Our automation team's training bay needs a six-legged walking robot. The apprentices are to program gaits and leg coordination on real hardware before we let them near the line. We build one this year and no more, in our own workshop, with outside work where it pays. Please keep bought parts and outside work under €4,000; our own hours don't count.

It walks on the bay's dry, level concrete with 0.5 kg of sensors over the middle of its back. It has to step over a 20 mm air hose and walk straight through our 900 mm gate. It parks on its feet under a shelf with 400 mm of headroom. There's cable trunking on that spot, so keep 110 mm clear under the body when it's parked, and also when the power is cut. It may settle when the power goes, as long as it ends up on its feet. Aim for 4.6 kg without the sensors, so that one person can lift it. We already charge 11.1 V lithium packs with XT60 plugs, so use one of those, and give me ten minutes of walking per charge.

Apprentices break things. I want one spare leg on the shelf that fits any position, and a swap in 15 minutes with hand tools. It also needs a stop button on the body that takes the power from every drive, and letting the button out again must not start anything.

## Design

**One leg alone on its side**

With six legs I walk on alternate tripods. Each tripod has one middle leg on one side and two corner legs on the other, and the lone middle leg sets the loads. I estimate the machine at 5.3 kg, which is already over the target. With sensors and leads I design for 5.9 kg, or 58 N. The walking feet stand 376 mm (middle) and 350 mm (corner) from the centreline, so the lone leg carries 58 × 350 / 726 = 28 N.

That foot is 218 mm outside the body's edge, a moment of 6.1 N m. A single 1.5 mm plate would take it in bending over the 96 mm leg mounting: 6 × 6,100 / (96 × 1.5²) = 169 MPa, against a yield of 193. That is too near, and it would sag. So I use two 1.5 mm decks, 54 mm apart, joined by a folded wall behind each leg and eight posts. The moment becomes 110 N of push and pull in the planes of the sheets, and the decks can be about half window.

The middle legs point straight out and the corner legs lie at 60° to the long axis. If the corner legs also pointed straight out, their feet would stand 149 mm from the middle lengthwise, instead of 258 mm. All six legs are the same, for the sake of the one spare.

**Lift torque and the length of the thigh**

Each leg has a swing axis 35 mm outside the deck, a lift axis 88 mm beyond it, a 112 mm thigh and 265 mm from knee to ground. Parked, the thigh points 62° up; walking, the body rises 42 mm and the thigh drops to about 31°. The knee is then 96 mm outside the lift axis. Less 2 N for the shank's weight, the lift drive holds (28 − 2) × 96 mm = 2.5 N m.

One servo type throughout would be simplest, but the swing servo is rated at 1.4 N m steady. The lift servo is therefore a frame size larger: 2.5 N m rated and 7.6 at stall. A 140 mm thigh at the same angle would need 3.1 N m, so 112 mm is as long as this servo allows.

Swing needs little. Moving the body 60 mm in 0.55 s takes 0.8 m/s², about 1.6 N a foot, or 0.3 N m against 1.4. The swing servo's two horns are the joint's only bearings. They take 28 N × 184 mm = 5.15 N m over 41 mm, or 126 N each. They will wear first, and I don't know the servo's permitted horn load yet. I need it before I order; if it is below 126 N, the swing axis must get bearings of its own.

**A knee that holds without current**

A rotary servo in the knee is the obvious choice. It would hang at least 65 g on the end of the thigh, to be lifted at every step, and draw current whenever the foot is not under the knee. Instead, an upper link makes a parallelogram with the thigh, 80 mm above it, and keeps the shank near upright by itself. The link's inner pivot sits on a slider, which a linear servo with a self-locking screw moves by 30 mm. That leans the shank about 10° out or, depending on the thigh's angle, 11 to 13° in.

The worst knee load comes at the first step after the robot has risen, with the standing feet still 38 mm inside the knees. The link slopes then, which leaves the slider a lever of 73 mm: 28 × 38 / 73 = 15 N, against 40 N rated. Wider link spacing would lower that but raise the shank tops, which already park at 362 mm under the shelf. Setting the feet out moves the slider 11 mm in 0.5 s, or 22 mm/s of the 30 available. This knee is slower and shorter in range than a rotary one.

The slider runs on a size 9 ball rail. The carriage is 28.9 mm long and the stroke 30, so the rail is 60. The thigh and link turn at the shank on flanged 8 × 12 × 3.5 ball bearings, flange inward, so the axle's shoulder pushes the flange onto its seat. At the slider, acetal bushes are enough.

With the knee slid out, the shank would meet the thigh servo in the crouch. The controller therefore keeps the lift 0.9° below its parked angle for each millimetre of slide. A rubber buffer covers a power cut in that state. Otherwise the thigh comes to rest on two ledges in the lift yoke at 62.5°.

**Metal for one machine**

For one robot no die or mould pays, and the budget favours laser-cut sheet and sawn tube. Decks, walls, brackets, thigh sides and links are 5052-H32, with bends at an inside radius of one thickness. Cross tube, mast, slider and shank all come from one 30 × 15 × 1 tube in 6063-T6, with clinch nuts wherever a 1 mm wall needs a thread.

I would fold both yokes too. The swing yoke can be: its servo's 4.1 N m stall puts about 152 MPa on 2.5 mm sheet, against 193. The lift yoke can't. Its torque enters through one arm and twists the base, and 7.6 N m on a 24 × 2.5 mm section gives about 280 MPa equivalent. So it is milled from 6061-T6 with a 4 mm base, which brings that to 115 MPa against 276. Two M3 × 60 bolts clamp cross tube, mast and guide box together, metal on metal.

The foot is a 6 mm rod in an acetal cylinder, on a spring of 79,300 × 1.1⁴ / (8 × 7.9³ × 10) = 2.9 N/mm with 3 mm of preload. Under 28 N it gives 6.5 mm of its 12 mm travel.

**Leads, stop and service**

The pack is 2,000 mAh, strapped to the lower deck. A leg can draw 2.8 + 4.4 + 0.8 = 8 A at stall, all six 48 A, so there is a 10 A fuse per leg and a 50 A main fuse. The stop button breaks the supply that holds the six leg switches on, and clears a latch that only a new start command can set. It sits with the main switch at one end of the body, where there is no leg.

One flat lead per leg passes under the swing axis, tied down on each side of it, to a hub under the hip. Except inside the guide box, no lead runs in a tube.

The legs are built complete on the bench. Posts, switch panel, battery and walls go on the lower deck, the leads are laid, and the upper deck closes the body. Each leg then slides over its swing horns. Eight screws, one plug and one tie free it again.

**Check against the brief**

- Payload 0.5 kg: to be tested. The lone leg's lift servo works right at its steady rating, and 2% above it at the first step, when the knee is 98 mm out. I have only class ratings until the servos are bought, so I buy one first; if it overheats, the thigh must be shorter or the servo stronger.
- Mass 4.6 kg: missed, at an estimated 5.4 kg with its leads. The larger lift servos, the knee drives and the milled yokes are the price of the lift and knee choices. I see no cheap way to take out 0.8 kg, so I ask the buyer: will 5.4 kg do, if one person can still lift it? I release no metal or servos until the buyer has answered.
- 20 mm hose: met. A 24° lift raises the foot 34 mm, and 28 mm remains after the standing foot's spring has given.
- 900 mm gate: met, 820 mm at the widest, while it rises with the shanks leaning.
- 400 mm shelf: met, 362 mm parked. A leg that steps on the way in reaches about 396 mm, so there the margin is thin. The gait for parking, not written yet, must lift the feet less: 15° instead of 24° makes it 385 mm.
- 110 mm under the body: met. It is 134 mm parked, measured to the screw heads, and 130 mm if it sinks with the feet leaned out.
- On its feet without power: to be tested. Ledges and buffers stop the legs, but the lift has no brake and the body drops 42 mm.
- 11.1 V pack with XT60: met, by a 3S pack on the board's XT60 socket.
- Ten minutes of walking: to be tested. 2 Ah allows a mean of 12 A; I estimate fifteen minutes.
- One spare leg for any position: met, once its two servos have the old leg's bus addresses. The 15-minute swap is to be timed; a worn swing servo belongs to the body and takes longer.
- Stop button: cut-off and restart lock are to be tested on the finished board.
- €4,000: not costed. Folded sheet, mostly one tube size, stock servos and no tooling serve it. I order only once bought parts and outside work, the spare leg's included, are priced and stay under it.

design.py (build123d, millimetres) builds the pieces and their assembly, and ends with product, the parts list, where each made piece names the folder of its shop programs. Part 1 of 3:

FILE: design.py
"""Six-legged walker of aluminium sheet and tube, with a parallelogram in each leg whose upper pivot slides to lean the shank."""
from math import acos, asin, atan2, cos, degrees, hypot, radians, sin, tan

from build123d import *

# A leg's sizes run outward (x) from the deck's edge, across the leg (y) and up from the floor (z).

# Holes
CLEAR = {2: 2.4, 3: 3.4}  # clearance holes, ISO 273 medium
PITCH = {2: 0.4, 3: 0.5}  # ISO metric coarse
CLINCH_HOLE, CLINCH_H = 4.2, 1.5  # M3 self-clinching nut
PIN_D, PIN_L, PIN_WALL, PIN_SLOT = 3, 16, 0.6, 0.4  # ISO 8752 spring pin
EDGE = 0.3  # lead-in on turned ends, spigots and bearing seats
SHEET, PLATE, YOKE_T = 1.5, 2, 2.5  # gauges, each bent at an inside radius of its thickness

# Body
BODY_Z, DECK_GAP, DECK_T = 164, 54, SHEET
BELLY_Z, DECK_Z = BODY_Z - DECK_GAP / 2 - DECK_T, BODY_Z + DECK_GAP / 2  # undersides of the two decks
CORNER_X, CORNER_Y, CORNER_ANGLE = 149, 161, 60  # middle and heading of a corner leg's face
MIDDLE_Y, FACE_W = 158, 99
RIM_END, RIM_LEG, RIB_W, WINDOW_R = 21, 42, 11, 6
SPINE_W, END_BAR_W = 32, 44
BAY_X, BAY_Y, BAY_BAR = 97, 76, 8  # the four middle windows of the upper deck
END_WINDOW_X, SIDE_WINDOW_Y = 114, 88
LOBE_X, LOBE_Y, LOBE_TIP = 54, 137, 48  # where a side window reaches out between two legs
WELL_X, WELL_Y, WELL_BAR = 108, 48, 12  # the middle window of the lower deck
SLOT_L, SLOT_W, SLOT_X = 48, 8, -18
SPARE_X, SPARE_Y, SPARE_END = (10, 103), (10, 80), 119  # spare M3 holes for a payload
SPARE_ODD = [(10, -44), (70, -82)]  # two more, out of that pattern
POST, POST_X, POST_Y = 8, (140, 162), 14
POST_THREAD, POST_PILOT = 8, 10.5
WALL_W, WALL_FLANGE = 96, 15
WALL_SCREW_X, WALL_SCREW_Y = -10, 43
WALL_NOTCH_W, WALL_NOTCH_TOP = 14, 19

# Leg layout
SWING_X, MAST_X, LIFT_X, LIFT_Z = 35, 75, 123, 166
THIGH, SPACING, SHANK = 112, 80, 265  # lift axis to knee, between the two links, knee to tip
SWING_RANGE, LIFT_LOW, LIFT_HIGH = 35, -22, 62.5  # at the top the thigh's prongs land on ledges in the lift yoke
LIFT_PER_SLIDE = 0.9  # coupled limit: degrees that the lift keeps below its parked angle for each mm that the knee has slid out
LIFT, LEAN = 62, 1.5  # as it stands: thigh above level, foot out from upright
SWINGS = (-5, 0, -2, 4, 2, 5)

# Swing servo, and the larger lift servo; the swing yoke and the cheeks are folded to gauge blocks of their heights
SERVO_NOSE, SERVO_TAIL, SERVO_W, SERVO_H, SERVO_R, SERVO_SEAM = 11, 34, 34, 33, 6, 0.3
LIFT_NOSE, LIFT_TAIL, LIFT_H = 13, 38, 40  # a frame size up, to carry the lone leg of a tripod
SERVO_HOLE_X, SERVO_HOLE_Y, SERVO_THREAD = (-11, -25), 14.5, 7
HORN_D, HORN_T, HORN_PROUD, HORN_CIRCLE, HORN_SHAFT, HORN_EDGE = 22, 3.5, 4, 14, 6, 0.5
HORN_SCREW_D, HORN_SCREW_H, HORN_SCREW_CROSS = 5, 1.5, 2.8
PLUG_W, PLUG_T, PLUG_IN, PLUG_OUT, TAIL_SOCKET_Z = 7.6, 2.6, 4, 3, 13.7

# Cheeks, yokes and thigh
FRAME_W, FRAME_GAP = 44, 23.5  # over both cheeks, and between their lips
LIP_FROM, LIP_TO = -29, -7
CHEEK_WINDOW_X, CHEEK_WINDOW_L, CHEEK_WINDOW_H = -19, 16, 20
FOOTING_Y, FOOTING_H, FOOTING_SCREW_Y, FOOTING_SCREW_Z = 39, 29, 32, 10
YOKE_W, YOKE_WINDOW_W, HORN_ACCESS = 24, 11, 6
YOKE_TAB_W, YOKE_TAB_END = 12, 5.5
YOKE_BASE, YOKE_R = 4, 5.5  # the lift yoke's base takes the servo's whole torque from one arm
LEDGE_FROM, LEDGE_SPAN, LEDGE_TOP, LEDGE_T = 15, 42, 9, 3  # the lift's stop, from its axis
YOKE_PLAY = 0.1  # over the horns
SWING_SPAN, LIFT_SPAN = [high + 2 * HORN_PROUD + YOKE_PLAY + 2 * YOKE_T for high in (SERVO_H, LIFT_H)]  # over the yokes' arms
FORK_ROOT, PRONG_R, JOGGLE_X, JOGGLE_ANGLE, SHOULDER_X, THIGH_W = 32, 1, 38, 55, 49, 24
LINK_W, LINK_SLOT_W, LINK_SLOT_L, LINK_SLOT_GAP = 22, 11, 38, 12
LINK_SPAN = 24.6  # between the plates of a link or thigh
AXLE_D, AXLE_PLAY, AXLE_THREAD, AXLE_SHOULDER_D, AXLE_SHOULDER_L = 8, 0.02, 9, 9, 16.8
RELIEF_W, RELIEF_DEPTH = 0.8, 0.2  # lets a bearing's inner ring reach the axle's shoulder
PILOT_D, PILOT_PLAY, PILOT_L, PILOT_EDGE = 4.5, 0.05, 1.3, 0.2  # ends of axles and link pins, in reamed holes of the plates
PILOT_SINK = PILOT_D + 2 * EDGE  # those holes are countersunk from inside to clear the pilot's root
WASHER_D, WASHER_HOLE, WASHER_T = 7, 3.2, 0.5  # ISO 7089 M3

# Tubes; the blocks, spigots, collars and plugs that fit them follow from these sizes, which are set to the measured batch
TUBE_L, TUBE_W, TUBE_T, TUBE_PLAY = 30, 15, 1, 0.1
BORE_L, BORE_W = TUBE_L - 2 * TUBE_T, TUBE_W - 2 * TUBE_T
CROSS_Z, CROSS_L, CROSS_BOLT_Y = 162, 60, 8
MAST_FOOT, MAST_BOLT_Z = CROSS_Z + TUBE_W / 2, 176.5

# Hip block and saddle: two long bolts clamp cross tube, mast and box floor between them
TIE_X, TIE_ACCESS = 9, 6.5
BLOCK_W, BLOCK_R, BLOCK_WINDOW_L, BLOCK_WINDOW_W, BLOCK_WINDOW_R = 22, 1.5, 11, 16, 3.5
BLOCK_THREAD, BLOCK_PILOT = 6, 7.5
SADDLE_T, SADDLE_SPIGOT, SADDLE_R, SADDLE_HOLE, SADDLE_SEAT, SADDLE_POCKET = 5, 5.5, 2.5, 8, 2.5, 6
SADDLE_THREAD, SADDLE_PILOT = 5.2, 6  # for the box screws

# Guide box and slider
ARM_Z = LIFT_Z + SPACING
BOX_FROM, BOX_TO, BOX_TOP, BOX_H, BOX_W, BOX_T, BOX_BEVEL = 42, 93, 264.5, 50, 25, 1.5, 17
BOX_FOOT, BOX_BORE = BOX_TOP - BOX_H, BOX_W - 2 * BOX_T
BOX_WINDOW_L, BOX_WINDOW_W, BOX_WINDOW_R = 28, 12, 2.5
ANCHOR_SCREW_X = (50, 74)
SLIDER_TAIL, SLIDER_NOSE = 76, 13  # from the link's pivot
SLIDER_STEP, SLIDER_LIP, PUNCH_HOLE = 47, 7, 7  # behind the step only a shallow channel is left
PIVOT_SCREW_X, PIVOT_SCREW_Z, PIVOT_PLATE_R, PIVOT_PLATE_Y = 10.5, 12.5, 2.5, TUBE_W / 2 + PLATE  # the plates that double the slider's walls at the pivot
BUSH_D, BUSH_L, BUSH_PRESS, BUSH_BORE, BUSH_SINK = 15, 3.2, 0.05, 8.1, 15.2  # spigot and bore of the link's pivot bushes
BUSH_FLANGE_D, BUSH_PLAY = 19, 0.2
BUSH_FLANGE_T = LINK_SPAN / 2 - PIVOT_PLATE_Y - BUSH_PLAY

MICRO_X, MICRO_Z = 47.5, 254  # its rear eye
MICRO_FROM, MICRO_L, MICRO_W, MICRO_H, MICRO_TOP, MICRO_LEAD_Z = 5.5, 51, 12, 23, 5.5, -13.5  # from that eye
MICRO_CLOSED, MICRO_STROKE, SLIDE_IN = 70, 30, 12  # eye to eye; how far it is out as it stands
MICRO_ROD, MICRO_GUIDE, MICRO_NUT_L, EYE_D, EYE_W, EYE_PLAY = 5, 7, 6, 7, 4, 0.2
ANCHOR_FROM, ANCHOR_WEB, ANCHOR_TO, ANCHOR_H, ANCHOR_GAP, ANCHOR_R = BOX_FROM, 10.5, 77.5, 6, 15.8, 2.5
ANCHOR_LUG, ANCHOR_THREAD, ANCHOR_PILOT = 4.5, 4, 5
ANCHOR_CLAMP_Y, ANCHOR_CLAMP_THREAD = 3, 7  # for the knee lead's clamp
SLIDE_OUT, MICRO_REACH = MICRO_STROKE - SLIDE_IN, MICRO_CLOSED + SLIDE_IN

# Miniature profile rail, size 9: the rail moves with the slider and its carriage stands on the saddle
RAIL_L, RAIL_W, RAIL_H, RAIL_WAIST, RAIL_PITCH, RAIL_END = 60, 9, 6.5, 7.4, 20, 5
RAIL_HOLE, RAIL_HEAD, RAIL_SINK = 3.5, 6, 3.5
CARRIAGE_X, CARRIAGE_L, CARRIAGE_BLOCK, CARRIAGE_W, CARRIAGE_H, CARRIAGE_GAP = 78, 28.9, 18.9, 20, 10, 2
CARRIAGE_PITCH, CARRIAGE_THREAD = (10, 15), 3
SADDLE_Z = BOX_FOOT + BOX_T

# Shank and foot, from the knee
SHANK_TOP, SHANK_END, SHANK_SLOT_Z, SHANK_SLOT_W = 97, -158, -73, 15.2
KNEE_PILOT_D, KNEE_PILOT_PLAY = 16, 0.03  # the knee plates' spigots, in holes that are reamed in line
BUFFER_D, BUFFER_H, BUFFER_Z = 10, 3, -77.5  # met only if the body sinks without power while a knee is slid out
KNEE_H, KNEE_T, KNEE_PLAY, KNEE_SEAM, KNEE_SCREW_X, KNEE_SCREW_Z = 33, 2, 0.3, 0.4, 11.5, 12.5
BOSS_D, BOSS_Y = 22, 11.8
BEARING_D, BEARING_W, BEARING_FLANGE_D, BEARING_FLANGE_T, BEARING_RACE = 12, 3.5, 13.6, 0.8, 10  # MF128
SEAT_D = BEARING_D - 0.01  # a light press fit
RECESS_D, RECESS_Y = 14, 9.3  # a bearing goes in from inside, so the axle's shoulder thrusts its flange onto this recess's floor
COLLAR_Z, COLLAR_L, COLLAR_W, COLLAR_H, COLLAR_R, COLLAR_PLAY = (-87, -153), 38, 22, 8, 1.5, 0.2
CRADLE_W = 12  # the collar's two lobes round the cylinder
CYLINDER_D, CYLINDER_L, CYLINDER_EDGE = 15, 104, 2.5
CYLINDER_PLAY, CYLINDER_BORE, GUIDE_BORE, GUIDE_L = 0.1, 9.6, 6.1, 30
CYLINDER_Z = SHANK_SLOT_Z - CYLINDER_L
ROD_D = 6
ROD_IN_TIP, ROD_STUB, ROD_EDGE, FOOT_TRAVEL = 20, 15, 0.5, 12
CLIP_D, CLIP_T, CLIP_GROOVE, CLIP_PLAY = 9, 0.7, 4, 0.05  # DIN 6799
SPRING_D, SPRING_WIRE, SPRING_COILS, SPRING_FREE, SPRING_FITTED = 9, 1.1, 10, 36, 33
PLUG_SCREW_Z = (-65, -47)
FOOT_PLUG_D, FOOT_PLUG_L, SPIGOT_D = BORE_W - TUBE_PLAY, 33, 9.5
TIP_W, TIP_T, TIP_H, TIP_EDGE = 16, 10, 30, 3
TIP_HOLE = 5.6
CLIP_Z = CYLINDER_Z + GUIDE_L
ROD_Z = TIP_H - ROD_IN_TIP - SHANK
ROD_L = CLIP_Z + ROD_STUB - ROD_Z
SPIGOT_L = SHANK_SLOT_Z - (CLIP_Z + CLIP_T + SPRING_FITTED)
BUMPER_L = SHANK_SLOT_Z - SPIGOT_L - (ROD_Z + ROD_L) - FOOT_TRAVEL

# Battery, board and switches
PACK_L, PACK_T, PACK_H = 88, 30, 30
PAD_W, PAD_L, PAD_T, PAD_Y = 18, 28, 3, 20
STRAP_Y, STRAP_W, STRAP_T = 16, 8, 1.6
RIM_FROM = SLOT_X - SLOT_W / 2  # the straps go round the lower deck's rim, from its slot to its inner edge
BOARD_L, BOARD_H, BOARD_T, BOARD_R, STANDOFF_L = 88, 46, 1.6, 2, 12
BOARD_NOTCH_W, BOARD_NOTCH_H, BOARD_HOLE = 8, 13, 3.2
OUTLET_X, OUTLET_Y, INLET_AT = (-24.5, -16.5, -8.5, 8.5, 16.5, 24.5), 15, (-20.5, -7)
OUTLET_SIZE, INLET_SIZE = (9.6, 4.4, 10), (15.5, 8, 14)  # Micro-Fit 3.0 and XT60
INLET_PITCH, INLET_HOLE, PLUG_PROUD, SOCKET_DEPTH = 7.2, 4.5, 7, 7
SIGNAL_AT, SIGNAL_SIZE = (34.5, 18.5), (9.9, 4.5, 8)  # JST PH, 4 poles
PANEL_X, PANEL_Y, PANEL_W, PANEL_H, PANEL_FOOT, PANEL_SCREW_X, PANEL_SCREW_Y = 190, 50, 64, 39, 18, -10, 22
SWITCH_Z, STOP_Y, MAIN_Y, SWITCH_PLAY = 25, -14, 20, 0.2
STOP_D, STOP_BUSH, STOP_COLLAR, STOP_COLLAR_H, STOP_NUT_H, STOP_STEM = 16, 9.5, 20, 5, 4, 11
STOP_HEAD, STOP_HEAD_H, STOP_RISE, STOP_TRAVEL, STOP_DEEP, STOP_BLOCK, STOP_TAB = 30, 14, 27, 4, 24, 15, 6
MAIN_D, MAIN_BUSH, MAIN_CASE, MAIN_TAB, MAIN_NUT, MAIN_NUT_H = 6, 9, (13.2, 7.9, 9.7), 4.2, 8, 2
MAIN_PIVOT, MAIN_BALL, MAIN_LEVER, MAIN_TIP, MAIN_TILT, MAIN_PITCH = 6.9, 4.3, 9, 2.4, -11, 4.7

# Leads, and what holds them
LEAD_D, LEAD_W, POWER_LEAD_D, BEND, LOOM_Z = 1.8, 5.4, 3, 6.5, DECK_Z - 3  # the flat leads' section and least bend
HOOK_L, HOOK_W, HOOK_H, HOOK_T, HOOK_Y, MAST_HOOK_Z = 10, 14, 5.6, 0.8, 60, 201
HUB_X, HUB_Y, HUB_L, HUB_W, HUB_H, HUB_PITCH = 84, 4, 34, 14, 7, 11
HUB_SCREW_Y, HUB_EAR_W, HUB_EAR_T, HUB_EAR_GAP = 20.5, 7, 2.5, 28
SLEEVE_L, SLEEVE_T, DECK_SLEEVE_X, HIP_SLEEVE_X = 10, 1, -1, 51.5  # guard a leg's lead where it is tied down, on each side of the swing axis
SLEEVE_W, SLEEVE_H = LEAD_W + 2 * SLEEVE_T, LEAD_D + 2 * SLEEVE_T
CABLE_TIE_W, CABLE_TIE_T, CABLE_TIE_HEAD, DECK_TIE_X, HIP_TIE_X = 2.5, 1, (5, 3.6, 4.7), -4, 52.5
SPLICE_L, SPLICE_T, SPLICE_Z = 20, 0.5, 158
CLAMP_BORE, CLAMP_W, CLAMP_T, CLAMP_REACH = 3.2, 6, 1, 10  # a P-clip, which squeezes three bundled cores
CLAMP_R, DROP_X = CLAMP_BORE / 2 + CLAMP_T, DECK_SLEEVE_X - SLEEVE_L / 2 - BEND  # a leg's lead comes down behind the wall at DROP_X
RIM_X = CORNER_X + FACE_W / 2 * sin(radians(CORNER_ANGLE)) - RIM_END / 2
BAY_AT, BAY_ANGLE = (84, 163), 17  # where the leads pass between a middle and a corner leg

UP, DOWN = (Align.CENTER, Align.CENTER, Align.MIN), (Align.CENTER, Align.CENTER, Align.MAX)
SIDES = (1, -1)
HORN_HOLES = [(HORN_CIRCLE / 2 * cos(radians(a)), HORN_CIRCLE / 2 * sin(radians(a))) for a in (45, 135, 225, 315)]
SERVO_HOLES = [(x, s * SERVO_HOLE_Y) for x in SERVO_HOLE_X for s in SIDES]
FOOTING_HOLES = [(s * FOOTING_SCREW_Y, t * FOOTING_SCREW_Z) for s in SIDES for t in SIDES]
POSTS = [(s * x, t * POST_Y) for x in POST_X for s in SIDES for t in SIDES]
PANEL_HOLES = [(PANEL_SCREW_X, s * PANEL_SCREW_Y) for s in SIDES]
TIE_HOLES = [(s * TIE_X, 0) for s in SIDES]
HUB_HOLES = [(HUB_X - MAST_X, HUB_Y + s * HUB_SCREW_Y) for s in SIDES]
CARRIAGE_HOLES = [(s * CARRIAGE_PITCH[0] / 2, t * CARRIAGE_PITCH[1] / 2) for s in SIDES for t in SIDES]
RAIL_HOLES = [(x - SLIDER_TAIL, 0) for x in range(RAIL_END, RAIL_L, RAIL_PITCH)]
PIVOT_THROUGH = [(s * PIVOT_SCREW_X, s * PIVOT_SCREW_Z) for s in SIDES]
PIVOT_TAPPED = [(-x, z) for x, z in PIVOT_THROUGH]
# Place and side of each bolt through the pivot plates; the knee servo passes behind the upper rear corner, which takes none
PIVOT_BOLTS = [(x, z, -1) for x, z in PIVOT_THROUGH] + [(PIVOT_SCREW_X, -PIVOT_SCREW_Z, 1)]
SWING_REACH, LIFT_REACH = MAST_X - TUBE_L / 2 - SWING_X, LIFT_X - MAST_X - TUBE_L / 2
FORK_Y = LIFT_H / 2 + SHEET
JOGGLE = FORK_Y - LINK_SPAN / 2

# The linkage as it stands
KNEE_X, KNEE_Z = LIFT_X + THIGH * cos(radians(LIFT)), LIFT_Z + THIGH * sin(radians(LIFT))
TOP_X, TOP_Z = KNEE_X - SPACING * sin(radians(LEAN)), KNEE_Z + SPACING * cos(radians(LEAN))
LINK_ANGLE = degrees(asin((TOP_Z - ARM_Z) / THIGH))
PIVOT_X = TOP_X - THIGH * cos(radians(LINK_ANGLE))
SLIDER_PIN = (MICRO_X + MICRO_REACH - PIVOT_X, MICRO_Z - ARM_Z)

# The six leg faces, anticlockwise from the corner at -x, -y: middle and heading
FACES = [(-CORNER_X, -CORNER_Y, CORNER_ANGLE - 180), (0, -MIDDLE_Y, -90), (CORNER_X, -CORNER_Y, -CORNER_ANGLE),
         (CORNER_X, CORNER_Y, CORNER_ANGLE), (0, MIDDLE_Y, 90), (-CORNER_X, CORNER_Y, 180 - CORNER_ANGLE)]
BATTERY_LEG, BOARD_LEG = 1, 4


def corner_point(out, across):
    """A point of the deck, from the middle of the corner face at +x, +y."""
    c, s = cos(radians(CORNER_ANGLE)), sin(radians(CORNER_ANGLE))
    return CORNER_X + out * c - across * s, CORNER_Y + out * s + across * c


def rib_at_y(y, side):
    """Where an edge of the corner rib crosses y."""
    x0, y0 = corner_point(0, side * RIB_W / 2)
    return x0 + (y - y0) / tan(radians(CORNER_ANGLE)), y


def rib_at_x(x, side):
    x0, y0 = corner_point(0, side * RIB_W / 2)
    return x, y0 + (x - x0) * tan(radians(CORNER_ANGLE))


def rim_at_x(x):
    """Where the inner edge of the corner leg's rim crosses x."""
    x0, y0 = corner_point(-RIM_LEG, 0)
    return x, y0 - (x - x0) / tan(radians(CORNER_ANGLE))


def all_round(quarter):
    half = quarter + [(-x, y) for x, y in reversed(quarter) if x]
    return half + [(x, -y) for x, y in reversed(half) if y]


def deck_plan(quarter_windows, middle_window=None, more_holes=()):
    end_x = corner_point(0, -FACE_W / 2)[0]
    with BuildSketch() as plan:
        Polygon(*all_round([corner_point(0, -FACE_W / 2), corner_point(0, FACE_W / 2), (WALL_W / 2, MIDDLE_Y)]), align=None)
        fillet(plan.vertices(), PLATE)
        with BuildSketch(mode=Mode.PRIVATE) as windows:
            for points in quarter_windows(end_x - RIM_END):
                Polygon(*points, align=None)
            mirror(about=Plane.YZ)
            mirror(about=Plane.XZ)
            if middle_window:
                Polygon(*middle_window, align=None)
            fillet(windows.vertices(), WINDOW_R)
        add(windows.sketch, mode=Mode.SUBTRACT)
        with Locations(*[Location((x, y), heading) for x, y, heading in FACES]):
            with Locations((SLOT_X, 0)):
                SlotOverall(SLOT_L, SLOT_W, rotation=90, mode=Mode.SUBTRACT)
            with Locations(*[(WALL_SCREW_X, s * WALL_SCREW_Y) for s in SIDES]):
                Circle(CLEAR[3] / 2, mode=Mode.SUBTRACT)
        with Locations(*POSTS, *more_holes):
            Circle(CLEAR[3] / 2, mode=Mode.SUBTRACT)
    return plan.sketch


def side_window(y):
    return [(RIB_W / 2, y), rib_at_y(y, 1), corner_point(-RIM_LEG, RIB_W / 2), corner_point(-RIM_LEG, LOBE_TIP + RIB_W / 2),
            (LOBE_X, LOBE_Y), (LOBE_X, MIDDLE_Y - RIM_LEG), (RIB_W / 2, MIDDLE_Y - RIM_LEG)]


def end_window(outer_x, rib_foot):
    return [(END_WINDOW_X, END_BAR_W / 2), (outer_x, END_BAR_W / 2), rim_at_x(outer_x), corner_point(-RIM_LEG, -RIB_W / 2), rib_foot]


def make_upper_deck():
    bay = [(SPINE_W / 2, BAY_BAR / 2), (BAY_X, BAY_BAR / 2), (BAY_X, BAY_Y), (SPINE_W / 2, BAY_Y)]
    spare = [(s * x, t * y) for x in SPARE_X for y in SPARE_Y for s in SIDES for t in SIDES] + [(s * SPARE_END, 0) for s in SIDES]
    plan = deck_plan(lambda x: [bay, side_window(SIDE_WINDOW_Y), end_window(x, rib_at_x(END_WINDOW_X, -1))], more_holes=spare + SPARE_ODD)
    with BuildPart() as deck:
        extrude(plan, amount=DECK_T)
    return deck.part


def make_lower_deck():
    well = all_round([(WELL_X, 0), (WELL_X - WELL_Y / tan(radians(CORNER_ANGLE)), WELL_Y)])
    bar_y = WELL_Y + WELL_BAR
    panel = [(PANEL_X + x, PANEL_Y + y) for x, y in PANEL_HOLES]
    plan = deck_plan(lambda x: [side_window(bar_y), end_window(x, rib_at_y(bar_y - RIB_W / 2, -1))], well, panel)
    with BuildPart() as deck:
        extrude(plan, amount=DECK_T)
        with BuildSketch():  # for the ties that hold the legs' leads
            with Locations(*[Location((x, y), heading) for x, y, heading in FACES]):
                with Locations(*[(DECK_TIE_X, s * (SLEEVE_W + CABLE_TIE_T + 1) / 2) for s in SIDES]):
                    RectangleRounded(CABLE_TIE_W + 1, CABLE_TIE_T + 1, 0.5)
        extrude(amount=DECK_T, mode=Mode.SUBTRACT)
    return deck.part


def channel(span, depth, t):
    """Section of a folded channel: the web's outer face on x = 0, span over the flanges, which reach to -depth."""
    with BuildSketch() as section:
        Rectangle(depth, span, align=(Align.MAX, Align.CENTER))
        fillet(section.vertices().group_by(Axis.X)[-1], 2 * t)
        with BuildSketch(mode=Mode.SUBTRACT) as room:
            with Locations((-t, 0)):
                Rectangle(depth, span - 2 * t, align=(Align.MAX, Align.CENTER))
            fillet(room.vertices().group_by(Axis.X)[-1], t)
    return section.sketch


def wall_notch():
    """Clears the swing servo's plug, and runs out through the lower flange, where the leg's lead leaves the body."""
    with BuildSketch() as notch:
        with Locations((0, WALL_NOTCH_TOP)):
            RectangleRounded(WALL_NOTCH_W, 2 * DECK_GAP, 2, align=(Align.CENTER, Align.MAX))
    return notch.sketch


def make_hip_wall():
    section, notch = channel(DECK_GAP, WALL_FLANGE, PLATE), wall_notch()
    with BuildPart() as wall:
        extrude(Plane.XZ * section, amount=WALL_W / 2, both=True)
        extrude(Plane.YZ * notch, amount=-WALL_FLANGE, mode=Mode.SUBTRACT)
        with Locations(*[Plane.YZ * Pos(y, z) for y, z in FOOTING_HOLES], *[Pos(WALL_SCREW_X, s * WALL_SCREW_Y) for s in SIDES]):
            Hole(CLINCH_HOLE / 2)
    return wall.part


def make_switch_panel():
    """An angle on the lower deck's rear rim: its outer face is x = 0, its foot lies on z = 0"""
    section = channel(4 * PANEL_H, PANEL_FOOT, PLATE)
    with BuildPart() as panel:
        extrude(Plane.XZ * Pos(0, 2 * PANEL_H) * section, amount=PANEL_W / 2, both=True)
        split(bisect_by=Plane.XY.offset(PANEL_H), keep=Keep.BOTTOM)
        fillet(panel.edges().filter_by(Axis.X).group_by(Axis.Z)[-1], WINDOW_R)
        for y, d in ((STOP_Y, STOP_D), (MAIN_Y, MAIN_D)):
            with Locations(Plane.YZ * Pos(y, SWITCH_Z)):
                Hole((d + SWITCH_PLAY) / 2)
        with Locations(*PANEL_HOLES):
            Hole(CLINCH_HOLE / 2)
    return panel.part


def make_post():
    with BuildPart() as post:
        Box(POST, POST, DECK_GAP)
        with Locations(Plane.XY.offset(DECK_GAP / 2), Plane.YX.offset(DECK_GAP / 2)):
            Hole(3 / 2, POST_THREAD)
            Hole((3 - PITCH[3]) / 2, POST_PILOT)
    return post.part


def make_thigh_cheek(high=LIFT_H, tail=-SERVO_TAIL, t=SHEET):
    """In the servo's frame: a windowed web beside the case, and a lip over each horn face."""
    section = channel(high + 2 * t, (FRAME_W - FRAME_GAP) / 2, t)
    with BuildPart() as cheek:
        extrude(Plane((LIP_FROM, FRAME_W / 2, 0), (0, 1, 0), (1, 0, 0)) * section, amount=LIP_TO - LIP_FROM)
        with BuildSketch(Plane.YZ.offset(tail)):
            with Locations(((FRAME_W - t) / 2, 0)):
                Rectangle(t, FOOTING_H)
        extrude(amount=LIP_FROM - tail)
        with BuildSketch(Plane.XZ):
            with Locations((CHEEK_WINDOW_X, 0)):
                RectangleRounded(CHEEK_WINDOW_L, CHEEK_WINDOW_H, 2)
        extrude(amount=-FRAME_W, mode=Mode.SUBTRACT)
        with Locations(*[(x, SERVO_HOLE_Y) for x in SERVO_HOLE_X]):
            Hole(CLEAR[2] / 2)
    return cheek.part


def make_hip_cheek():
    """A thicker, lower thigh cheek with a footing that is screwed to the hip wall."""
    plain = make_thigh_cheek(SERVO_H, 2 * PLATE - SWING_X, PLATE)
    inner = FRAME_W / 2 - PLATE
    with BuildPart() as cheek:
        add(plain)
        with BuildSketch() as footing:
            Polygon((-SWING_X, inner), (LIP_FROM - 1, inner), (LIP_FROM - 1, inner + PLATE), (PLATE - SWING_X, inner + PLATE),
                    (PLATE - SWING_X, FOOTING_Y), (-SWING_X, FOOTING_Y), align=None)
            fillet(footing.vertices().sort_by_distance((-SWING_X, inner))[0], 2 * PLATE)
            fillet(footing.vertices().sort_by_distance((PLATE - SWING_X, inner + PLATE))[0], PLATE)
        extrude(amount=FOOTING_H / 2, both=True)
        fillet(cheek.edges().filter_by(Axis.X).group_by(Axis.Y)[-1], 2)
        with Locations(Plane.YZ):
            with Locations(*[(FOOTING_SCREW_Y, s * FOOTING_SCREW_Z) for s in SIDES]):
                Hole(CLEAR[3] / 2)
    return cheek.part


def yoke_window(reach):
    start, end = HORN_D / 2, reach - 4 * YOKE_T
    with BuildSketch() as window:
        with Locations(((start + end) / 2, 0)):
            RectangleRounded(end - start, YOKE_WINDOW_W, 1.5)
    return window.sketch


def yoke_arm(reach):
    """One arm of a yoke about the horn's axis, as far as the back of the base."""
    window = yoke_window(reach)
    with BuildSketch() as arm:
        Circle(YOKE_W / 2)
        Rectangle(reach, YOKE_W, align=(Align.MIN, Align.CENTER))
        Circle(HORN_ACCESS / 2, mode=Mode.SUBTRACT)
        with Locations(*HORN_HOLES):
            Circle(CLEAR[3] / 2, mode=Mode.SUBTRACT)
        add(window, mode=Mode.SUBTRACT)
    return arm.sketch


def yoke_holes(axis_z):
    """The holes of a yoke's base: across the leg, and up from the base's middle."""
    with BuildSketch() as holes:
        with Locations((0, MAST_BOLT_Z - axis_z), *[(s * CROSS_BOLT_Y, CROSS_Z - axis_z) for s in SIDES]):
            Circle(CLEAR[3] / 2)
    return holes.sketch


def make_swing_yoke():
    section, arm, holes = channel(SWING_SPAN, SWING_REACH + YOKE_W, YOKE_T), yoke_arm(SWING_REACH), yoke_holes(BODY_Z)
    with BuildPart() as yoke:
        extrude(Plane.XZ * Pos(SWING_REACH, 0) * section, amount=YOKE_W, both=True)
        extrude(arm, amount=SWING_SPAN, both=True, mode=Mode.INTERSECT)
        extrude(Plane.YZ.offset(SWING_REACH) * holes, amount=-YOKE_T, mode=Mode.SUBTRACT)
    return yoke.part


YOKE_FLOOR, YOKE_GAP, YOKE_TAB_TOP = LIFT_REACH - YOKE_BASE, LIFT_SPAN - 2 * YOKE_T, MAST_BOLT_Z - LIFT_Z + YOKE_TAB_END


def yoke_plan(end, width, r, start=-YOKE_W):
    """An outline of the lift yoke from above, or of a room in it, that reaches from its open side to end."""
    with BuildSketch() as plan:
        with Locations((start, 0)):
            RectangleRounded(end - start, width, r, align=(Align.MIN, Align.CENTER))
    return plan.sketch


def make_lift_yoke():
    """Lies with its base toward +x, and is turned to face the mast; the ledges inside its arms stop the thigh."""
    outline, room = yoke_plan(LIFT_REACH, LIFT_SPAN, 2 * YOKE_T), yoke_plan(YOKE_FLOOR, YOKE_GAP, YOKE_R)
    ledges = room - yoke_plan(LEDGE_FROM, YOKE_GAP, YOKE_R) - yoke_plan(YOKE_FLOOR, LEDGE_SPAN, YOKE_R)
    arm, holes = yoke_arm(LIFT_REACH), yoke_holes(LIFT_Z)
    with BuildPart() as yoke:
        extrude(outline, amount=YOKE_W / 2, both=True)
        extrude(room, amount=YOKE_W / 2, both=True, mode=Mode.SUBTRACT)
        extrude(Plane.XZ * arm, amount=LIFT_SPAN, both=True, mode=Mode.INTERSECT)
        extrude(Pos(0, 0, LEDGE_TOP) * ledges, amount=LEDGE_T, dir=(0, 0, -1))
        with Locations((YOKE_FLOOR + YOKE_BASE / 2, 0, 0)):
            Box(YOKE_BASE, YOKE_TAB_W, YOKE_TAB_TOP, align=UP)
        extrude(Plane.YZ.offset(LIFT_REACH) * holes, amount=-YOKE_BASE, mode=Mode.SUBTRACT)
    return yoke.part


def tube(w, h, t):
    with BuildSketch() as section:
        Rectangle(w, h)
        Rectangle(w - 2 * t, h - 2 * t, mode=Mode.SUBTRACT)
    return section.sketch


def make_cross_tube():
    section = tube(TUBE_L, TUBE_W, TUBE_T)
    with BuildPart() as cross:
        extrude(Plane.XZ * section, amount=CROSS_L / 2, both=True)
        with Locations(*[Plane.YZ * Pos(s * CROSS_BOLT_Y, 0) for s in SIDES]):
            Hole(CLEAR[3] / 2)
        with Locations(*TIE_HOLES):
            Hole(CLEAR[3] / 2)
            Cylinder(TIE_ACCESS / 2, TUBE_W, align=DOWN, mode=Mode.SUBTRACT)  # lets the bolts' heads through
        with Locations(*HUB_HOLES):
            Cylinder(CLINCH_HOLE / 2, TUBE_W, align=DOWN, mode=Mode.SUBTRACT)
    return cross.part


BLOCK_L, BLOCK_H = BORE_L - TUBE_PLAY, BORE_W - TUBE_PLAY


def make_hip_block():
    """Fills the cross tube under the mast; its top is z = 0."""
    with BuildPart() as block:
        with BuildSketch():
            RectangleRounded(BLOCK_L, BLOCK_W, BLOCK_R)
        extrude(amount=-BLOCK_H)
        chamfer(block.edges() - block.edges().filter_by(Axis.Z), EDGE)
        with BuildSketch():
            RectangleRounded(BLOCK_WINDOW_L, BLOCK_WINDOW_W, BLOCK_WINDOW_R)
        extrude(amount=-BLOCK_H, mode=Mode.SUBTRACT)
        with Locations(*TIE_HOLES):
            Hole(CLEAR[3] / 2)
        with Locations(*[facing(s * BLOCK_L / 2, t * CROSS_BOLT_Y, -BORE_W / 2, (s, 0, 0)) for s in SIDES for t in SIDES]):
            Hole(3 / 2, BLOCK_THREAD)
            Hole((3 - PITCH[3]) / 2, BLOCK_PILOT)
    return block.part


def make_mast():
    section = tube(TUBE_L, TUBE_W, TUBE_T)
    with BuildPart() as mast:
        extrude(section, amount=BOX_FOOT - MAST_FOOT)
        with Locations(Plane.YZ * Pos(0, MAST_BOLT_Z - MAST_FOOT)):
            Hole(CLINCH_HOLE / 2)
    return mast.part


SADDLE_W, SADDLE_X = BOX_BORE - TUBE_PLAY, CARRIAGE_X - MAST_X
SADDLE_HOLES = [(SADDLE_X + x, y) for x, y in CARRIAGE_HOLES]


def make_saddle():
    """Lies on the box's floor, which is z = 0, with a spigot in the mast, and carries the carriage."""
    with BuildPart() as saddle:
        with BuildSketch():
            RectangleRounded(BLOCK_L, BLOCK_H, SADDLE_R)
        extrude(amount=-SADDLE_SPIGOT)
        chamfer(saddle.edges().group_by(Axis.Z)[0], EDGE)
        with BuildSketch():
            RectangleRounded(TUBE_L, SADDLE_W, BLOCK_R)
        extrude(amount=SADDLE_T)
        with BuildSketch(Plane.XY.offset(SADDLE_T - SADDLE_SEAT)):  # open pockets for the carriage screws' heads
            with Locations(*[(x, 1.5 * y) for x, y in SADDLE_HOLES]):
                SlotCenterToCenter(CARRIAGE_PITCH[1] / 2, SADDLE_POCKET, rotation=90)
        extrude(amount=-SADDLE_T - SADDLE_SPIGOT, mode=Mode.SUBTRACT)
        Hole(SADDLE_HOLE / 2)
        with Locations(*SADDLE_HOLES):
            Hole(CLEAR[3] / 2)
        with Locations(*TIE_HOLES):
            Hole(3 / 2)
        with Locations(*either_side(SADDLE_X, SADDLE_W / 2, SADDLE_T / 2)):
            Hole(2 / 2, SADDLE_THREAD)
            Hole((2 - PITCH[2]) / 2, SADDLE_PILOT)
    return saddle.part


# The guide box and what is screwed into it lie about the mast's axis, at the height of the slider
ANCHOR_SCREWS = [(x - MAST_X, 0) for x in ANCHOR_SCREW_X]
BOX_SCREW = (SADDLE_X, SADDLE_Z + SADDLE_T / 2 - ARM_Z)
ANCHOR_PIN = (MICRO_X - MAST_X, MICRO_Z - ARM_Z)
LUG_FROM, LUG_TO = MICRO_X - ANCHOR_LUG - MAST_X, ANCHOR_FROM + ANCHOR_WEB - MAST_X


def box_slot():
    """In the box's floor, open at the front, for the saddle's spigot."""
    with BuildSketch() as slot:
        with Locations((-BORE_L / 2, 0)):
            RectangleRounded(BOX_TO - BOX_FROM, BORE_W, SADDLE_R, align=(Align.MIN, Align.CENTER))
    return slot.sketch


def make_guide_box():
    section, slot = tube(BOX_W, BOX_H, BOX_T), box_slot()
    x0, x1, z0, z1 = BOX_FROM - MAST_X, BOX_TO - MAST_X, BOX_FOOT - ARM_Z, BOX_TOP - ARM_Z
    with BuildPart() as box:
        extrude(Plane.YZ * Pos(0, BOX_TOP - BOX_H / 2 - ARM_Z) * section, amount=BOX_H, both=True)
        with BuildSketch(Plane.XZ):
            Polygon((x0 + BOX_BEVEL, z0), (x1, z0), (x1, z1), (x0, z1), (x0, z0 + BOX_BEVEL), align=None)
        extrude(amount=BOX_W, both=True, mode=Mode.INTERSECT)
        with BuildSketch(Plane.XY.offset(z1)):
            RectangleRounded(BOX_WINDOW_L, BOX_WINDOW_W, BOX_WINDOW_R)
        extrude(amount=-BOX_T, mode=Mode.SUBTRACT)
        extrude(Plane.XY.offset(z0) * slot, amount=BOX_T, mode=Mode.SUBTRACT)
        with Locations(*[Plane.XZ * Pos(x, z) for x, z in (*ANCHOR_SCREWS, BOX_SCREW)]):
            Hole(CLEAR[2] / 2)
    return box.part


def anchor_plan():
    with BuildSketch() as plan:
        with Locations((ANCHOR_FROM - MAST_X, 0)):
            RectangleRounded(ANCHOR_TO - ANCHOR_FROM, SADDLE_W, 1, align=(Align.MIN, Align.CENTER))
        with Locations((ANCHOR_FROM + ANCHOR_WEB - MAST_X, 0)):
            RectangleRounded(ANCHOR_TO - ANCHOR_FROM, ANCHOR_GAP, ANCHOR_R, align=(Align.MIN, Align.CENTER), mode=Mode.SUBTRACT)
    return plan.sketch


def make_anchor():
    """A fork round the slider, screwed between the box's walls, with two lugs for the knee servo's rear eye."""
    plan = anchor_plan()
    with BuildPart() as anchor:
        extrude(plan, amount=ANCHOR_H / 2, both=True)
        with BuildSketch(Plane.XY.offset(ANCHOR_H / 2)):
            with Locations(((LUG_FROM + LUG_TO) / 2, 0)):
                Rectangle(LUG_TO - LUG_FROM, PIN_L)
                Rectangle(LUG_TO - LUG_FROM, EYE_W + EYE_PLAY, mode=Mode.SUBTRACT)
        extrude(amount=ANCHOR_PIN[1] + ANCHOR_LUG - ANCHOR_H / 2)
        with Locations(Plane.XZ * Pos(*ANCHOR_PIN)):
            Hole(PIN_D / 2)
        with Locations(*[at for x, z in ANCHOR_SCREWS for at in either_side(x, SADDLE_W / 2, z)]):
            Hole(2 / 2, ANCHOR_THREAD)
            Hole((2 - PITCH[2]) / 2, ANCHOR_PILOT)
        with Locations(facing(ANCHOR_FROM - MAST_X, ANCHOR_CLAMP_Y, 0, (-1, 0, 0))):
            Hole(3 / 2, ANCHOR_CLAMP_THREAD)
            Hole((3 - PITCH[3]) / 2)
    return anchor.part


def make_slider():
    """About the link's pivot; the hole in its top lets a punch reach the front clinch nut."""
    section = tube(TUBE_W, TUBE_L, TUBE_T)
    with BuildPart() as slider:
        extrude(Plane.YZ.offset(-SLIDER_TAIL) * section, amount=SLIDER_TAIL + SLIDER_NOSE)
        with Locations((-SLIDER_STEP, 0, SLIDER_LIP - TUBE_L / 2)):
            Box(SLIDER_TAIL, 2 * TUBE_W, TUBE_L, align=(Align.MAX, Align.CENTER, Align.MIN), mode=Mode.SUBTRACT)
        with Locations(*RAIL_HOLES):
            Hole(CLINCH_HOLE / 2)
        with Locations(RAIL_HOLES[-1]):
            Cylinder(PUNCH_HOLE / 2, TUBE_L, align=UP, mode=Mode.SUBTRACT)
        with Locations(*either_side(0, TUBE_W / 2, 0)):
            CounterSinkHole(BUSH_D / 2, BUSH_SINK / 2, TUBE_W / 2, 90)
        with Locations(Plane.XZ * Pos(*SLIDER_PIN)):
            Hole(PIN_D / 2)
        with Locations(*[Plane.XZ * Pos(x, z) for x, z, _ in PIVOT_BOLTS]):
            Hole(CLEAR[2] / 2)
    return slider.part


def pivot_plan():
    with BuildSketch() as plan:
        RectangleRounded(2 * SLIDER_NOSE, TUBE_L, PIVOT_PLATE_R)
    return plan.sketch


PIVOT_RELIEFS = [(SLIDER_PIN[0], s * SLIDER_PIN[1]) for s in SIDES]  # for the ends of the spring pin, on either wall


def make_pivot_plate():
    """Lies on the slider's wall, which is z = 0, and lengthens the bush's seat; the bush locates it."""
    plan = pivot_plan()
    with BuildPart() as plate:
        extrude(plan, amount=PLATE)
        with Locations((0, 0, PLATE)):
            CounterSinkHole(BUSH_D / 2, BUSH_D / 2 + EDGE, counter_sink_angle=90)
        with Locations(*PIVOT_THROUGH):
            Hole(CLEAR[2] / 2)
        with Locations(*PIVOT_TAPPED):
            Hole(2 / 2)
        with Locations(*PIVOT_RELIEFS):
            Hole(CLEAR[3] / 2)
    return plate.part


def make_pivot_bush():
    """Its flange seats on the pivot plate, which is z = 0, and fills the room up to the link plate, so that it can't walk."""
    with BuildPart() as bush:
        Cylinder(BUSH_FLANGE_D / 2, BUSH_FLANGE_T, align=UP)
        Cylinder((BUSH_D + BUSH_PRESS) / 2, BUSH_L, align=DOWN)
        rims = bush.edges().filter_by(GeomType.CIRCLE).sort_by(Axis.Z)
        chamfer([rims[0], rims[-1]], PILOT_EDGE)
        with Locations(Plane.XY.offset(BUSH_FLANGE_T), Plane.YX.offset(BUSH_L)):
            CounterSinkHole(BUSH_BORE / 2, BUSH_BORE / 2 + EDGE, counter_sink_angle=90)
    return bush.part


def thigh_plan(shrink=0.0):
    """A thigh side from the lift axis; in the flat, what lies beyond the joggle is further out by shrink."""
    notch = LEDGE_TOP / sin(radians(LIFT_HIGH))  # the prongs' ends are slanted to lie flat on the yoke's ledges
    half = [(notch - FRAME_W / 2 / tan(radians(LIFT_HIGH)), FRAME_W / 2), (SHOULDER_X + shrink, FRAME_W / 2)]
    with BuildSketch() as plan:
        Polygon((notch, 0), *[(x, -y) for x, y in half], *reversed(half), align=None)
        Rectangle(2 * FORK_ROOT, FRAME_GAP, mode=Mode.SUBTRACT)
        fillet(plan.vertices().filter_by_position(Axis.X, -notch, notch), PRONG_R)
        with Locations((SHOULDER_X + shrink, 0)):
            Rectangle(THIGH - SHOULDER_X, THIGH_W, align=(Align.MIN, Align.CENTER))
        fillet(plan.vertices().filter_by_position(Axis.X, notch, SHOULDER_X + shrink + 1), 2.5)
        with Locations((THIGH + shrink, 0)):
            Circle(THIGH_W / 2)
        with Locations(*[(-x, y) for x, y in SERVO_HOLES]):
            Circle(CLEAR[2] / 2, mode=Mode.SUBTRACT)
    return plan.sketch


def make_thigh_side():
    """A fork on the servo, joggled in to the width of the knee; z is out from the leg's middle."""
    plan, run, lead = thigh_plan(), JOGGLE / tan(radians(JOGGLE_ANGLE)), SHEET * tan(radians(JOGGLE_ANGLE / 2))
    inner = [(-FRAME_W / 2, FORK_Y), (JOGGLE_X, FORK_Y), (JOGGLE_X + run, LINK_SPAN / 2), (THIGH + THIGH_W, LINK_SPAN / 2)]
    outer = [(x + lead, z + SHEET) for x, z in inner]
    with BuildPart() as side:
        with BuildSketch(Plane.XZ) as section:
            Polygon(*inner, *reversed(outer), align=None)
            for spot, r in ((inner[1], SHEET), (outer[1], 2 * SHEET), (inner[2], 2 * SHEET), (outer[2], SHEET)):
                fillet(section.vertices().sort_by_distance(spot)[0], r)
        extrude(amount=FRAME_W, both=True)
        extrude(plan, amount=FRAME_W, mode=Mode.INTERSECT)
        with Locations(facing(THIGH, 0, LINK_SPAN / 2, (0, 0, -1))):
            CounterSinkHole(PILOT_D / 2, PILOT_SINK / 2, counter_sink_angle=90)
    return side.part


LINK_HOLES = [(k * THIGH / 2, 0) for k in range(3)]


def link_plan():
    with BuildSketch() as plan:
        with Locations((THIGH / 2, 0)):
            SlotCenterToCenter(THIGH, LINK_W)
            with GridLocations(LINK_SLOT_L + LINK_SLOT_GAP, 0, 2, 1):
                RectangleRounded(LINK_SLOT_L, LINK_SLOT_W, 2.5, mode=Mode.SUBTRACT)
    return plan.sketch


def make_link_plate():
    plan = link_plan()
    with BuildPart() as link:
        extrude(plan, amount=SHEET)
        with Locations(*[facing(x, y, 0, (0, 0, -1)) for x, y in LINK_HOLES]):
            CounterSinkHole(PILOT_D / 2, PILOT_SINK / 2, counter_sink_angle=90)
    return link.part


def make_link_pin():
    """Spaces the link's plates, in their middle and in the pivot bushes; a pilot at each end locates them."""
    with BuildPart() as pin:
        Cylinder((AXLE_D - AXLE_PLAY) / 2, LINK_SPAN)
        chamfer(pin.edges().filter_by(GeomType.CIRCLE), PILOT_EDGE)
        Cylinder((PILOT_D - PILOT_PLAY) / 2, LINK_SPAN + 2 * PILOT_L)
        ends = pin.edges().filter_by(GeomType.CIRCLE).sort_by(Axis.Z)
        chamfer([ends[0], ends[-1]], PILOT_EDGE)
        Hole((3 - PITCH[3]) / 2)
        with Locations(*[plane.offset(LINK_SPAN / 2 + PILOT_L) for plane in (Plane.XY, Plane.YX)]):
            Hole(3 / 2, AXLE_THREAD)
    return pin.part


def make_axle():
    """The link pin with a shoulder between its two bearings, which leaves the pivot 0.2 of end play."""
    pin = make_link_pin()
    with BuildPart() as axle:
        add(pin)
        with BuildSketch():
            Circle(AXLE_SHOULDER_D / 2)
            Circle((AXLE_D - AXLE_PLAY) / 2, mode=Mode.SUBTRACT)
        extrude(amount=AXLE_SHOULDER_L / 2, both=True)
        with BuildSketch(*[plane.offset(AXLE_SHOULDER_L / 2) for plane in (Plane.XY, Plane.YX)]):
            Circle(AXLE_SHOULDER_D / 2)
            Circle(AXLE_D / 2 - RELIEF_DEPTH, mode=Mode.SUBTRACT)
        extrude(amount=RELIEF_W, mode=Mode.SUBTRACT)
    return axle.part


KNEE_THROUGH = [(s * KNEE_SCREW_X, s * KNEE_SCREW_Z) for s in SIDES]
KNEE_TAPPED = [(-x, z) for x, z in KNEE_THROUGH]
SHANK_SLOT_R = 2.5


def make_shank():
    section = tube(TUBE_L, TUBE_W, TUBE_T)
    with BuildPart() as shank:
        extrude(Plane.XY.offset(SHANK_END) * section, amount=SHANK_TOP - SHANK_END)
        with BuildSketch(Plane.XZ):
            with Locations((0, SHANK_SLOT_Z)):
                RectangleRounded(SHANK_SLOT_W, CYLINDER_L, SHANK_SLOT_R, align=(Align.CENTER, Align.MAX))
        extrude(amount=TUBE_W, both=True, mode=Mode.SUBTRACT)
        with Locations(Plane.XZ):
            with Locations((0, 0), (0, SPACING)):
                Hole(KNEE_PILOT_D / 2)
                with Locations(*KNEE_THROUGH, *KNEE_TAPPED):
                    Hole(CLEAR[2] / 2)
            with Locations(*[(0, z) for z in PLUG_SCREW_Z]):
                Hole(CLEAR[3] / 2)
        with Locations(*[Plane.YZ * Pos(0, z) for z in COLLAR_Z]):
            Hole(CLINCH_HOLE / 2)
    return shank.part


KNEE_L = TUBE_L + 2 * KNEE_T

def make_knee_plate():
    """Half a sleeve round the shank, with a bearing boss and a spigot on the same axis; z is out from the leg's middle."""
    with BuildPart() as plate:
        with BuildSketch(Plane.XY.offset(KNEE_SEAM / 2)):
            Rectangle(KNEE_L, KNEE_H)
        extrude(amount=TUBE_W / 2 + KNEE_T - KNEE_SEAM / 2)
        Box(TUBE_L + KNEE_PLAY, 2 * KNEE_H, TUBE_W, mode=Mode.SUBTRACT)
        with BuildSketch(Plane.XY.offset(TUBE_W / 2)):
            Circle((KNEE_PILOT_D - KNEE_PILOT_PLAY) / 2)
        spigot = extrude(amount=-TUBE_T)
        chamfer(spigot.edges().sort_by(Axis.Z)[0], EDGE)
        with BuildSketch(Plane.XY.offset(TUBE_W / 2)):
            Circle(BOSS_D / 2)
        extrude(amount=BOSS_Y - TUBE_W / 2)
        with Locations(facing(0, 0, RECESS_Y, (0, 0, -1))):
            Cylinder(RECESS_D / 2, RECESS_Y, align=UP, mode=Mode.SUBTRACT)
            CounterSinkHole(SEAT_D / 2, BEARING_D / 2 + EDGE, counter_sink_angle=90)
        with Locations(*KNEE_THROUGH):
            Hole(CLEAR[2] / 2)
        with Locations(*KNEE_TAPPED):
            Hole(2 / 2)
    return plate.part


COLLAR_RELIEF = 3  # corner reliefs
COLLAR_END, COLLAR_SIDE = (TUBE_L + TUBE_PLAY) / 2, (TUBE_W + COLLAR_PLAY) / 2
COLLAR_CORNERS = [(s * (COLLAR_END - COLLAR_RELIEF / 3), s * t * (COLLAR_SIDE - COLLAR_RELIEF / 3)) for s in SIDES for t in SIDES]


def collar_windows():
    """One for each half of the slit shank."""
    with BuildSketch() as windows:
        with GridLocations(COLLAR_END + CRADLE_W / 2, 0, 2, 1):
            RectangleRounded(COLLAR_END - CRADLE_W / 2, 2 * COLLAR_SIDE, COLLAR_RELIEF / 2)
    return windows.sketch


def make_collar():
    """Is screwed to both halves of the shank, and cradles the cylinder without squeezing it."""
    windows = collar_windows()
    with BuildPart() as collar:
        with BuildSketch():
            RectangleRounded(COLLAR_L, COLLAR_W, COLLAR_R)
            add(windows, mode=Mode.SUBTRACT)
            Circle(CYLINDER_D / 2, mode=Mode.SUBTRACT)
            with Locations(*COLLAR_CORNERS):
                Circle(COLLAR_RELIEF / 2, mode=Mode.SUBTRACT)
        extrude(amount=COLLAR_H / 2, both=True)
        with Locations(Plane.YZ):
            Hole(CLEAR[3] / 2)
    return collar.part


def make_foot_cylinder():
    """Hangs on a spring pin through the plug's spigot, under the upper collar."""
    with BuildPart() as cylinder:
        Cylinder((CYLINDER_D - CYLINDER_PLAY) / 2, CYLINDER_L, align=UP)
        fillet(cylinder.edges().sort_by(Axis.Z)[0], CYLINDER_EDGE)
        chamfer(cylinder.edges().sort_by(Axis.Z)[-1], ROD_EDGE)
        Hole(GUIDE_BORE / 2)
        with Locations((0, 0, CYLINDER_L)):
            Hole(CYLINDER_BORE / 2, CYLINDER_L - GUIDE_L)
        with Locations(Plane.YZ * Pos(0, COLLAR_Z[0] - CYLINDER_Z)):
            Hole(PIN_D / 2)
    return cylinder.part


def make_foot_plug():
    """Shoulder on z = 0; the spigot seats the spring, and the bumper below it ends the foot's travel."""
    with BuildPart() as plug:
        Cylinder(FOOT_PLUG_D / 2, FOOT_PLUG_L, align=UP)
        Cylinder(SPIGOT_D / 2, SPIGOT_L, align=DOWN)
        Cylinder(ROD_D / 2, SPIGOT_L + BUMPER_L, align=DOWN)
        rims = plug.edges().filter_by(GeomType.CIRCLE).group_by(Axis.Z)
        chamfer([rims[0][0], rims[1].sort_by(SortBy.RADIUS)[-1], rims[-1][0]], EDGE)
        with Locations(*[Plane.XZ * Pos(0, z - SHANK_SLOT_Z) for z in PLUG_SCREW_Z]):
            Hole(3 / 2)
        with Locations(Plane.YZ * Pos(0, COLLAR_Z[0] - SHANK_SLOT_Z)):
            Hole(PIN_D / 2)
    return plug.part


def make_foot_rod():
    with BuildPart() as rod:
        Cylinder(ROD_D / 2, ROD_L, align=UP)
        chamfer(rod.edges().filter_by(GeomType.CIRCLE), ROD_EDGE)
        with BuildSketch(Plane.XY.offset(CLIP_Z - ROD_Z)):
            Circle(ROD_D)
            Circle(CLIP_GROOVE / 2, mode=Mode.SUBTRACT)
        extrude(amount=CLIP_T + CLIP_PLAY, mode=Mode.SUBTRACT)
    return rod.part


def make_foot_spring():
    with BuildPart() as spring:
        Cylinder(SPRING_D / 2, SPRING_FITTED, align=UP)
        Hole(SPRING_D / 2 - SPRING_WIRE)
    return spring.part


def tip_plan():
    with BuildSketch() as plan:
        Rectangle(TIP_W, TIP_H - TIP_W / 2, align=(Align.CENTER, Align.MIN))
        fillet(plan.vertices().group_by(Axis.Y)[-1], TIP_EDGE)
        Circle(TIP_W / 2)
    return plan.sketch


def make_tip():
    plan = tip_plan()
    with BuildPart() as tip:
        extrude(Plane.XZ * plan, amount=TIP_T / 2, both=True)
        with Locations((0, 0, TIP_H - TIP_W / 2)):
            Hole(TIP_HOLE / 2, ROD_IN_TIP)
    return tip.part


def make_battery_pad():
    with BuildPart() as pad:
        with BuildSketch():
            RectangleRounded(PAD_W, PAD_L, 2)
        extrude(amount=PAD_T)
    return pad.part


def make_controller_board():
    with BuildPart() as board:
        with BuildSketch():
            RectangleRounded(BOARD_L, BOARD_H, BOARD_R)
            with Locations((0, BOARD_H / 2)):
                SlotOverall(2 * BOARD_NOTCH_H, BOARD_NOTCH_W, rotation=90, mode=Mode.SUBTRACT)
            with Locations(*FOOTING_HOLES):
                Circle(BOARD_HOLE / 2, mode=Mode.SUBTRACT)
            with Locations(INLET_AT):
                with GridLocations(INLET_PITCH, 0, 2, 1):
                    Circle(INLET_HOLE / 2, mode=Mode.SUBTRACT)
        extrude(amount=BOARD_T)
    return board.part


# Bought parts


def servo_shell(nose, tail, high):
    """The output's axis is z; the tail lies toward -x."""
    with BuildPart() as case:
        with BuildSketch() as plan:
            with Locations((nose, 0)):
                Rectangle(nose + tail, SERVO_W, align=(Align.MAX, Align.CENTER))
            fillet(plan.vertices().group_by(Axis.X)[-1], SERVO_R)
            fillet(plan.vertices().group_by(Axis.X)[0], 2)
        extrude(amount=high / 2, both=True)
        with BuildSketch(*[Plane.XY.offset(s * high / 4) for s in SIDES]):  # seams of the two lids
            add(plan.sketch)
            offset(amount=-SERVO_SEAM, mode=Mode.SUBTRACT)
        extrude(amount=SERVO_SEAM / 2, both=True, mode=Mode.SUBTRACT)
        Hole(HORN_SHAFT / 2 + 0.05)
        for s in SIDES:
            with Locations(*[(x, y, s * (high - SERVO_THREAD) / 2) for x, y in SERVO_HOLES]):
                Cylinder(2 / 2, SERVO_THREAD, mode=Mode.SUBTRACT)
    return case.part


def make_servo_case():
    shell = servo_shell(SERVO_NOSE, SERVO_TAIL, SERVO_H)
    with BuildPart() as case:
        add(shell)
        with Locations((-SERVO_TAIL, 0, TAIL_SOCKET_Z)):  # the bus socket
            Box(2 * PLUG_IN, PLUG_W, PLUG_T, mode=Mode.SUBTRACT)
    return case.part


def make_lift_servo_case():
    shell = servo_shell(LIFT_NOSE, LIFT_TAIL, LIFT_H)
    with BuildPart() as case:
        add(shell)
        with Locations((LIFT_NOSE, 0, 0)):  # the moulded strain relief of its lead
            Box(2 * PLUG_OUT, PLUG_T, PLUG_W)
    return case.part


def make_servo_horns(high=SERVO_H):
    span = high + 2 * HORN_PROUD
    with BuildPart() as horns:
        Cylinder(HORN_D / 2, span)
        chamfer(horns.edges().filter_by(GeomType.CIRCLE), HORN_EDGE)
        Cylinder(HORN_D, span - 2 * HORN_T, mode=Mode.SUBTRACT)
        Cylinder(HORN_SHAFT / 2, span)
        with Locations(*HORN_HOLES):
            Hole(3 / 2)
        with BuildSketch(*[plane.offset(span / 2) for plane in (Plane.XY, Plane.YX)]):  # the sunk head of each horn's centre screw
            Circle(HORN_SHAFT / 2)
            Circle(HORN_SCREW_D / 2, mode=Mode.SUBTRACT)
            Rectangle(HORN_SCREW_CROSS, HORN_SCREW_CROSS / 4)
            Rectangle(HORN_SCREW_CROSS / 4, HORN_SCREW_CROSS)
        extrude(amount=-HORN_SCREW_H, mode=Mode.SUBTRACT)
    return horns.part


MICRO_NUT_FROM = MICRO_FROM + MICRO_L - MICRO_GUIDE - MICRO_STROKE - MICRO_NUT_L  # the lead screw's nut, with the rod right in


def make_knee_servo_case():
    """About its rear eye; the lead screw lies along x, and the motor below it."""
    with BuildPart() as case:
        with BuildSketch(Plane.YZ.offset(MICRO_FROM)):
            with Locations((0, MICRO_TOP)):
                RectangleRounded(MICRO_W, MICRO_H, 3, align=(Align.CENTER, Align.MAX))
        extrude(amount=MICRO_L)
        with BuildSketch(Plane.XZ):
            Circle(EYE_D / 2)
            Rectangle(MICRO_FROM, EYE_D, align=(Align.MIN, Align.CENTER))
            Circle(PIN_D / 2, mode=Mode.SUBTRACT)
        extrude(amount=EYE_W / 2, both=True)
        with Locations(Plane.YZ.offset(MICRO_NUT_FROM)):
            Cylinder(EYE_D / 2 + 0.05, MICRO_STROKE + MICRO_NUT_L, align=UP, mode=Mode.SUBTRACT)
            Cylinder(MICRO_ROD / 2 + 0.05, MICRO_L, align=UP, mode=Mode.SUBTRACT)
    return case.part


def make_knee_servo_output():
    """About its front eye."""
    length = MICRO_CLOSED - MICRO_NUT_FROM
    with BuildPart() as output:
        with Locations(Plane.YZ.offset(-length)):
            Cylinder(MICRO_ROD / 2, length - PIN_D, align=UP)
            Cylinder(EYE_D / 2, MICRO_NUT_L, align=UP)
        with BuildSketch(Plane.XZ):
            Circle(EYE_D / 2)
            Circle(PIN_D / 2, mode=Mode.SUBTRACT)
        extrude(amount=EYE_W / 2, both=True)
    return output.part


def rail_section(play=0.0):
    """The rail's seat is y = 0."""
    w, n, h = RAIL_W / 2 + play, RAIL_WAIST / 2 + play, RAIL_H
    half = [(w, -play), (w, 0.45 * h), (n, 0.58 * h), (n, 0.68 * h), (w, 0.8 * h), (w, h + play)]
    with BuildSketch() as section:
        Polygon(*half, *[(-x, y) for x, y in reversed(half)], align=None)
    return section.sketch


def make_rail():
    """Its seat is z = 0, with the origin at the link's pivot."""
    section = rail_section()
    with BuildPart() as rail:
        extrude(Plane.YZ.offset(-SLIDER_TAIL) * section, amount=RAIL_L)
        with Locations(*[(x, y, RAIL_H) for x, y in RAIL_HOLES]):
            CounterBoreHole(RAIL_HOLE / 2, RAIL_HEAD / 2, RAIL_SINK)
    return rail.part


def make_carriage():
    """The rail's seat is z = 0."""
    way = rail_section(0.05)
    with BuildPart() as carriage:
        with Locations((0, 0, CARRIAGE_GAP)):
            Box(CARRIAGE_BLOCK, CARRIAGE_W, CARRIAGE_H - CARRIAGE_GAP, align=UP)
            Box(CARRIAGE_L, CARRIAGE_W - 0.6, CARRIAGE_H - CARRIAGE_GAP - 0.4, align=UP)  # end caps
        extrude(Plane.YZ * way, amount=CARRIAGE_L, both=True, mode=Mode.SUBTRACT)
        with Locations(*[(x, y, CARRIAGE_H) for x, y in CARRIAGE_HOLES]):
            Hole(3 / 2, CARRIAGE_THREAD)
    return carriage.part


def make_spring_pin():
    """Along z about its middle; the slot lies toward +x, in the line of the load."""
    with BuildPart() as pin:
        Cylinder(PIN_D / 2, PIN_L)
        chamfer(pin.edges().filter_by(GeomType.CIRCLE), EDGE)
        Hole(PIN_D / 2 - PIN_WALL)
        Box(PIN_D, PIN_SLOT, PIN_L, align=(Align.MIN, Align.CENTER, Align.CENTER), mode=Mode.SUBTRACT)
    return pin.part


def make_buffer():
    """Its adhesive face is z = 0."""
    with BuildPart() as buffer:
        Cone(0.42 * BUFFER_D, BUFFER_D / 2, BUFFER_H, align=DOWN)
    return buffer.part


def hub_ports():
    """For the knee's lead, the leg's and the lift's."""
    return [facing(-HUB_W / 2, k * HUB_PITCH, HUB_EAR_T + HUB_H / 2, (-1, 0, 0)) for k in (-1, 0, 1)]


def make_hub():
    """Stands on two ears, on z = 0, and bridges a hip bolt's head."""
    with BuildPart() as hub:
        with BuildSketch():
            SlotCenterToCenter(2 * HUB_SCREW_Y, HUB_EAR_W, rotation=90)
            Rectangle(HUB_W, HUB_EAR_GAP, mode=Mode.SUBTRACT)
        extrude(amount=HUB_EAR_T)
        with BuildSketch(Plane.XY.offset(HUB_EAR_T)):
            RectangleRounded(HUB_W, HUB_L, 1)
        extrude(amount=HUB_H)
        with Locations(*[(0, s * HUB_SCREW_Y) for s in SIDES]):
            Hole(CLEAR[3] / 2)
        with Locations(*hub_ports()):
            Box(OUTLET_SIZE[0] - 1.2, OUTLET_SIZE[1] - 1.2, SOCKET_DEPTH, align=DOWN, mode=Mode.SUBTRACT)
    return hub.part
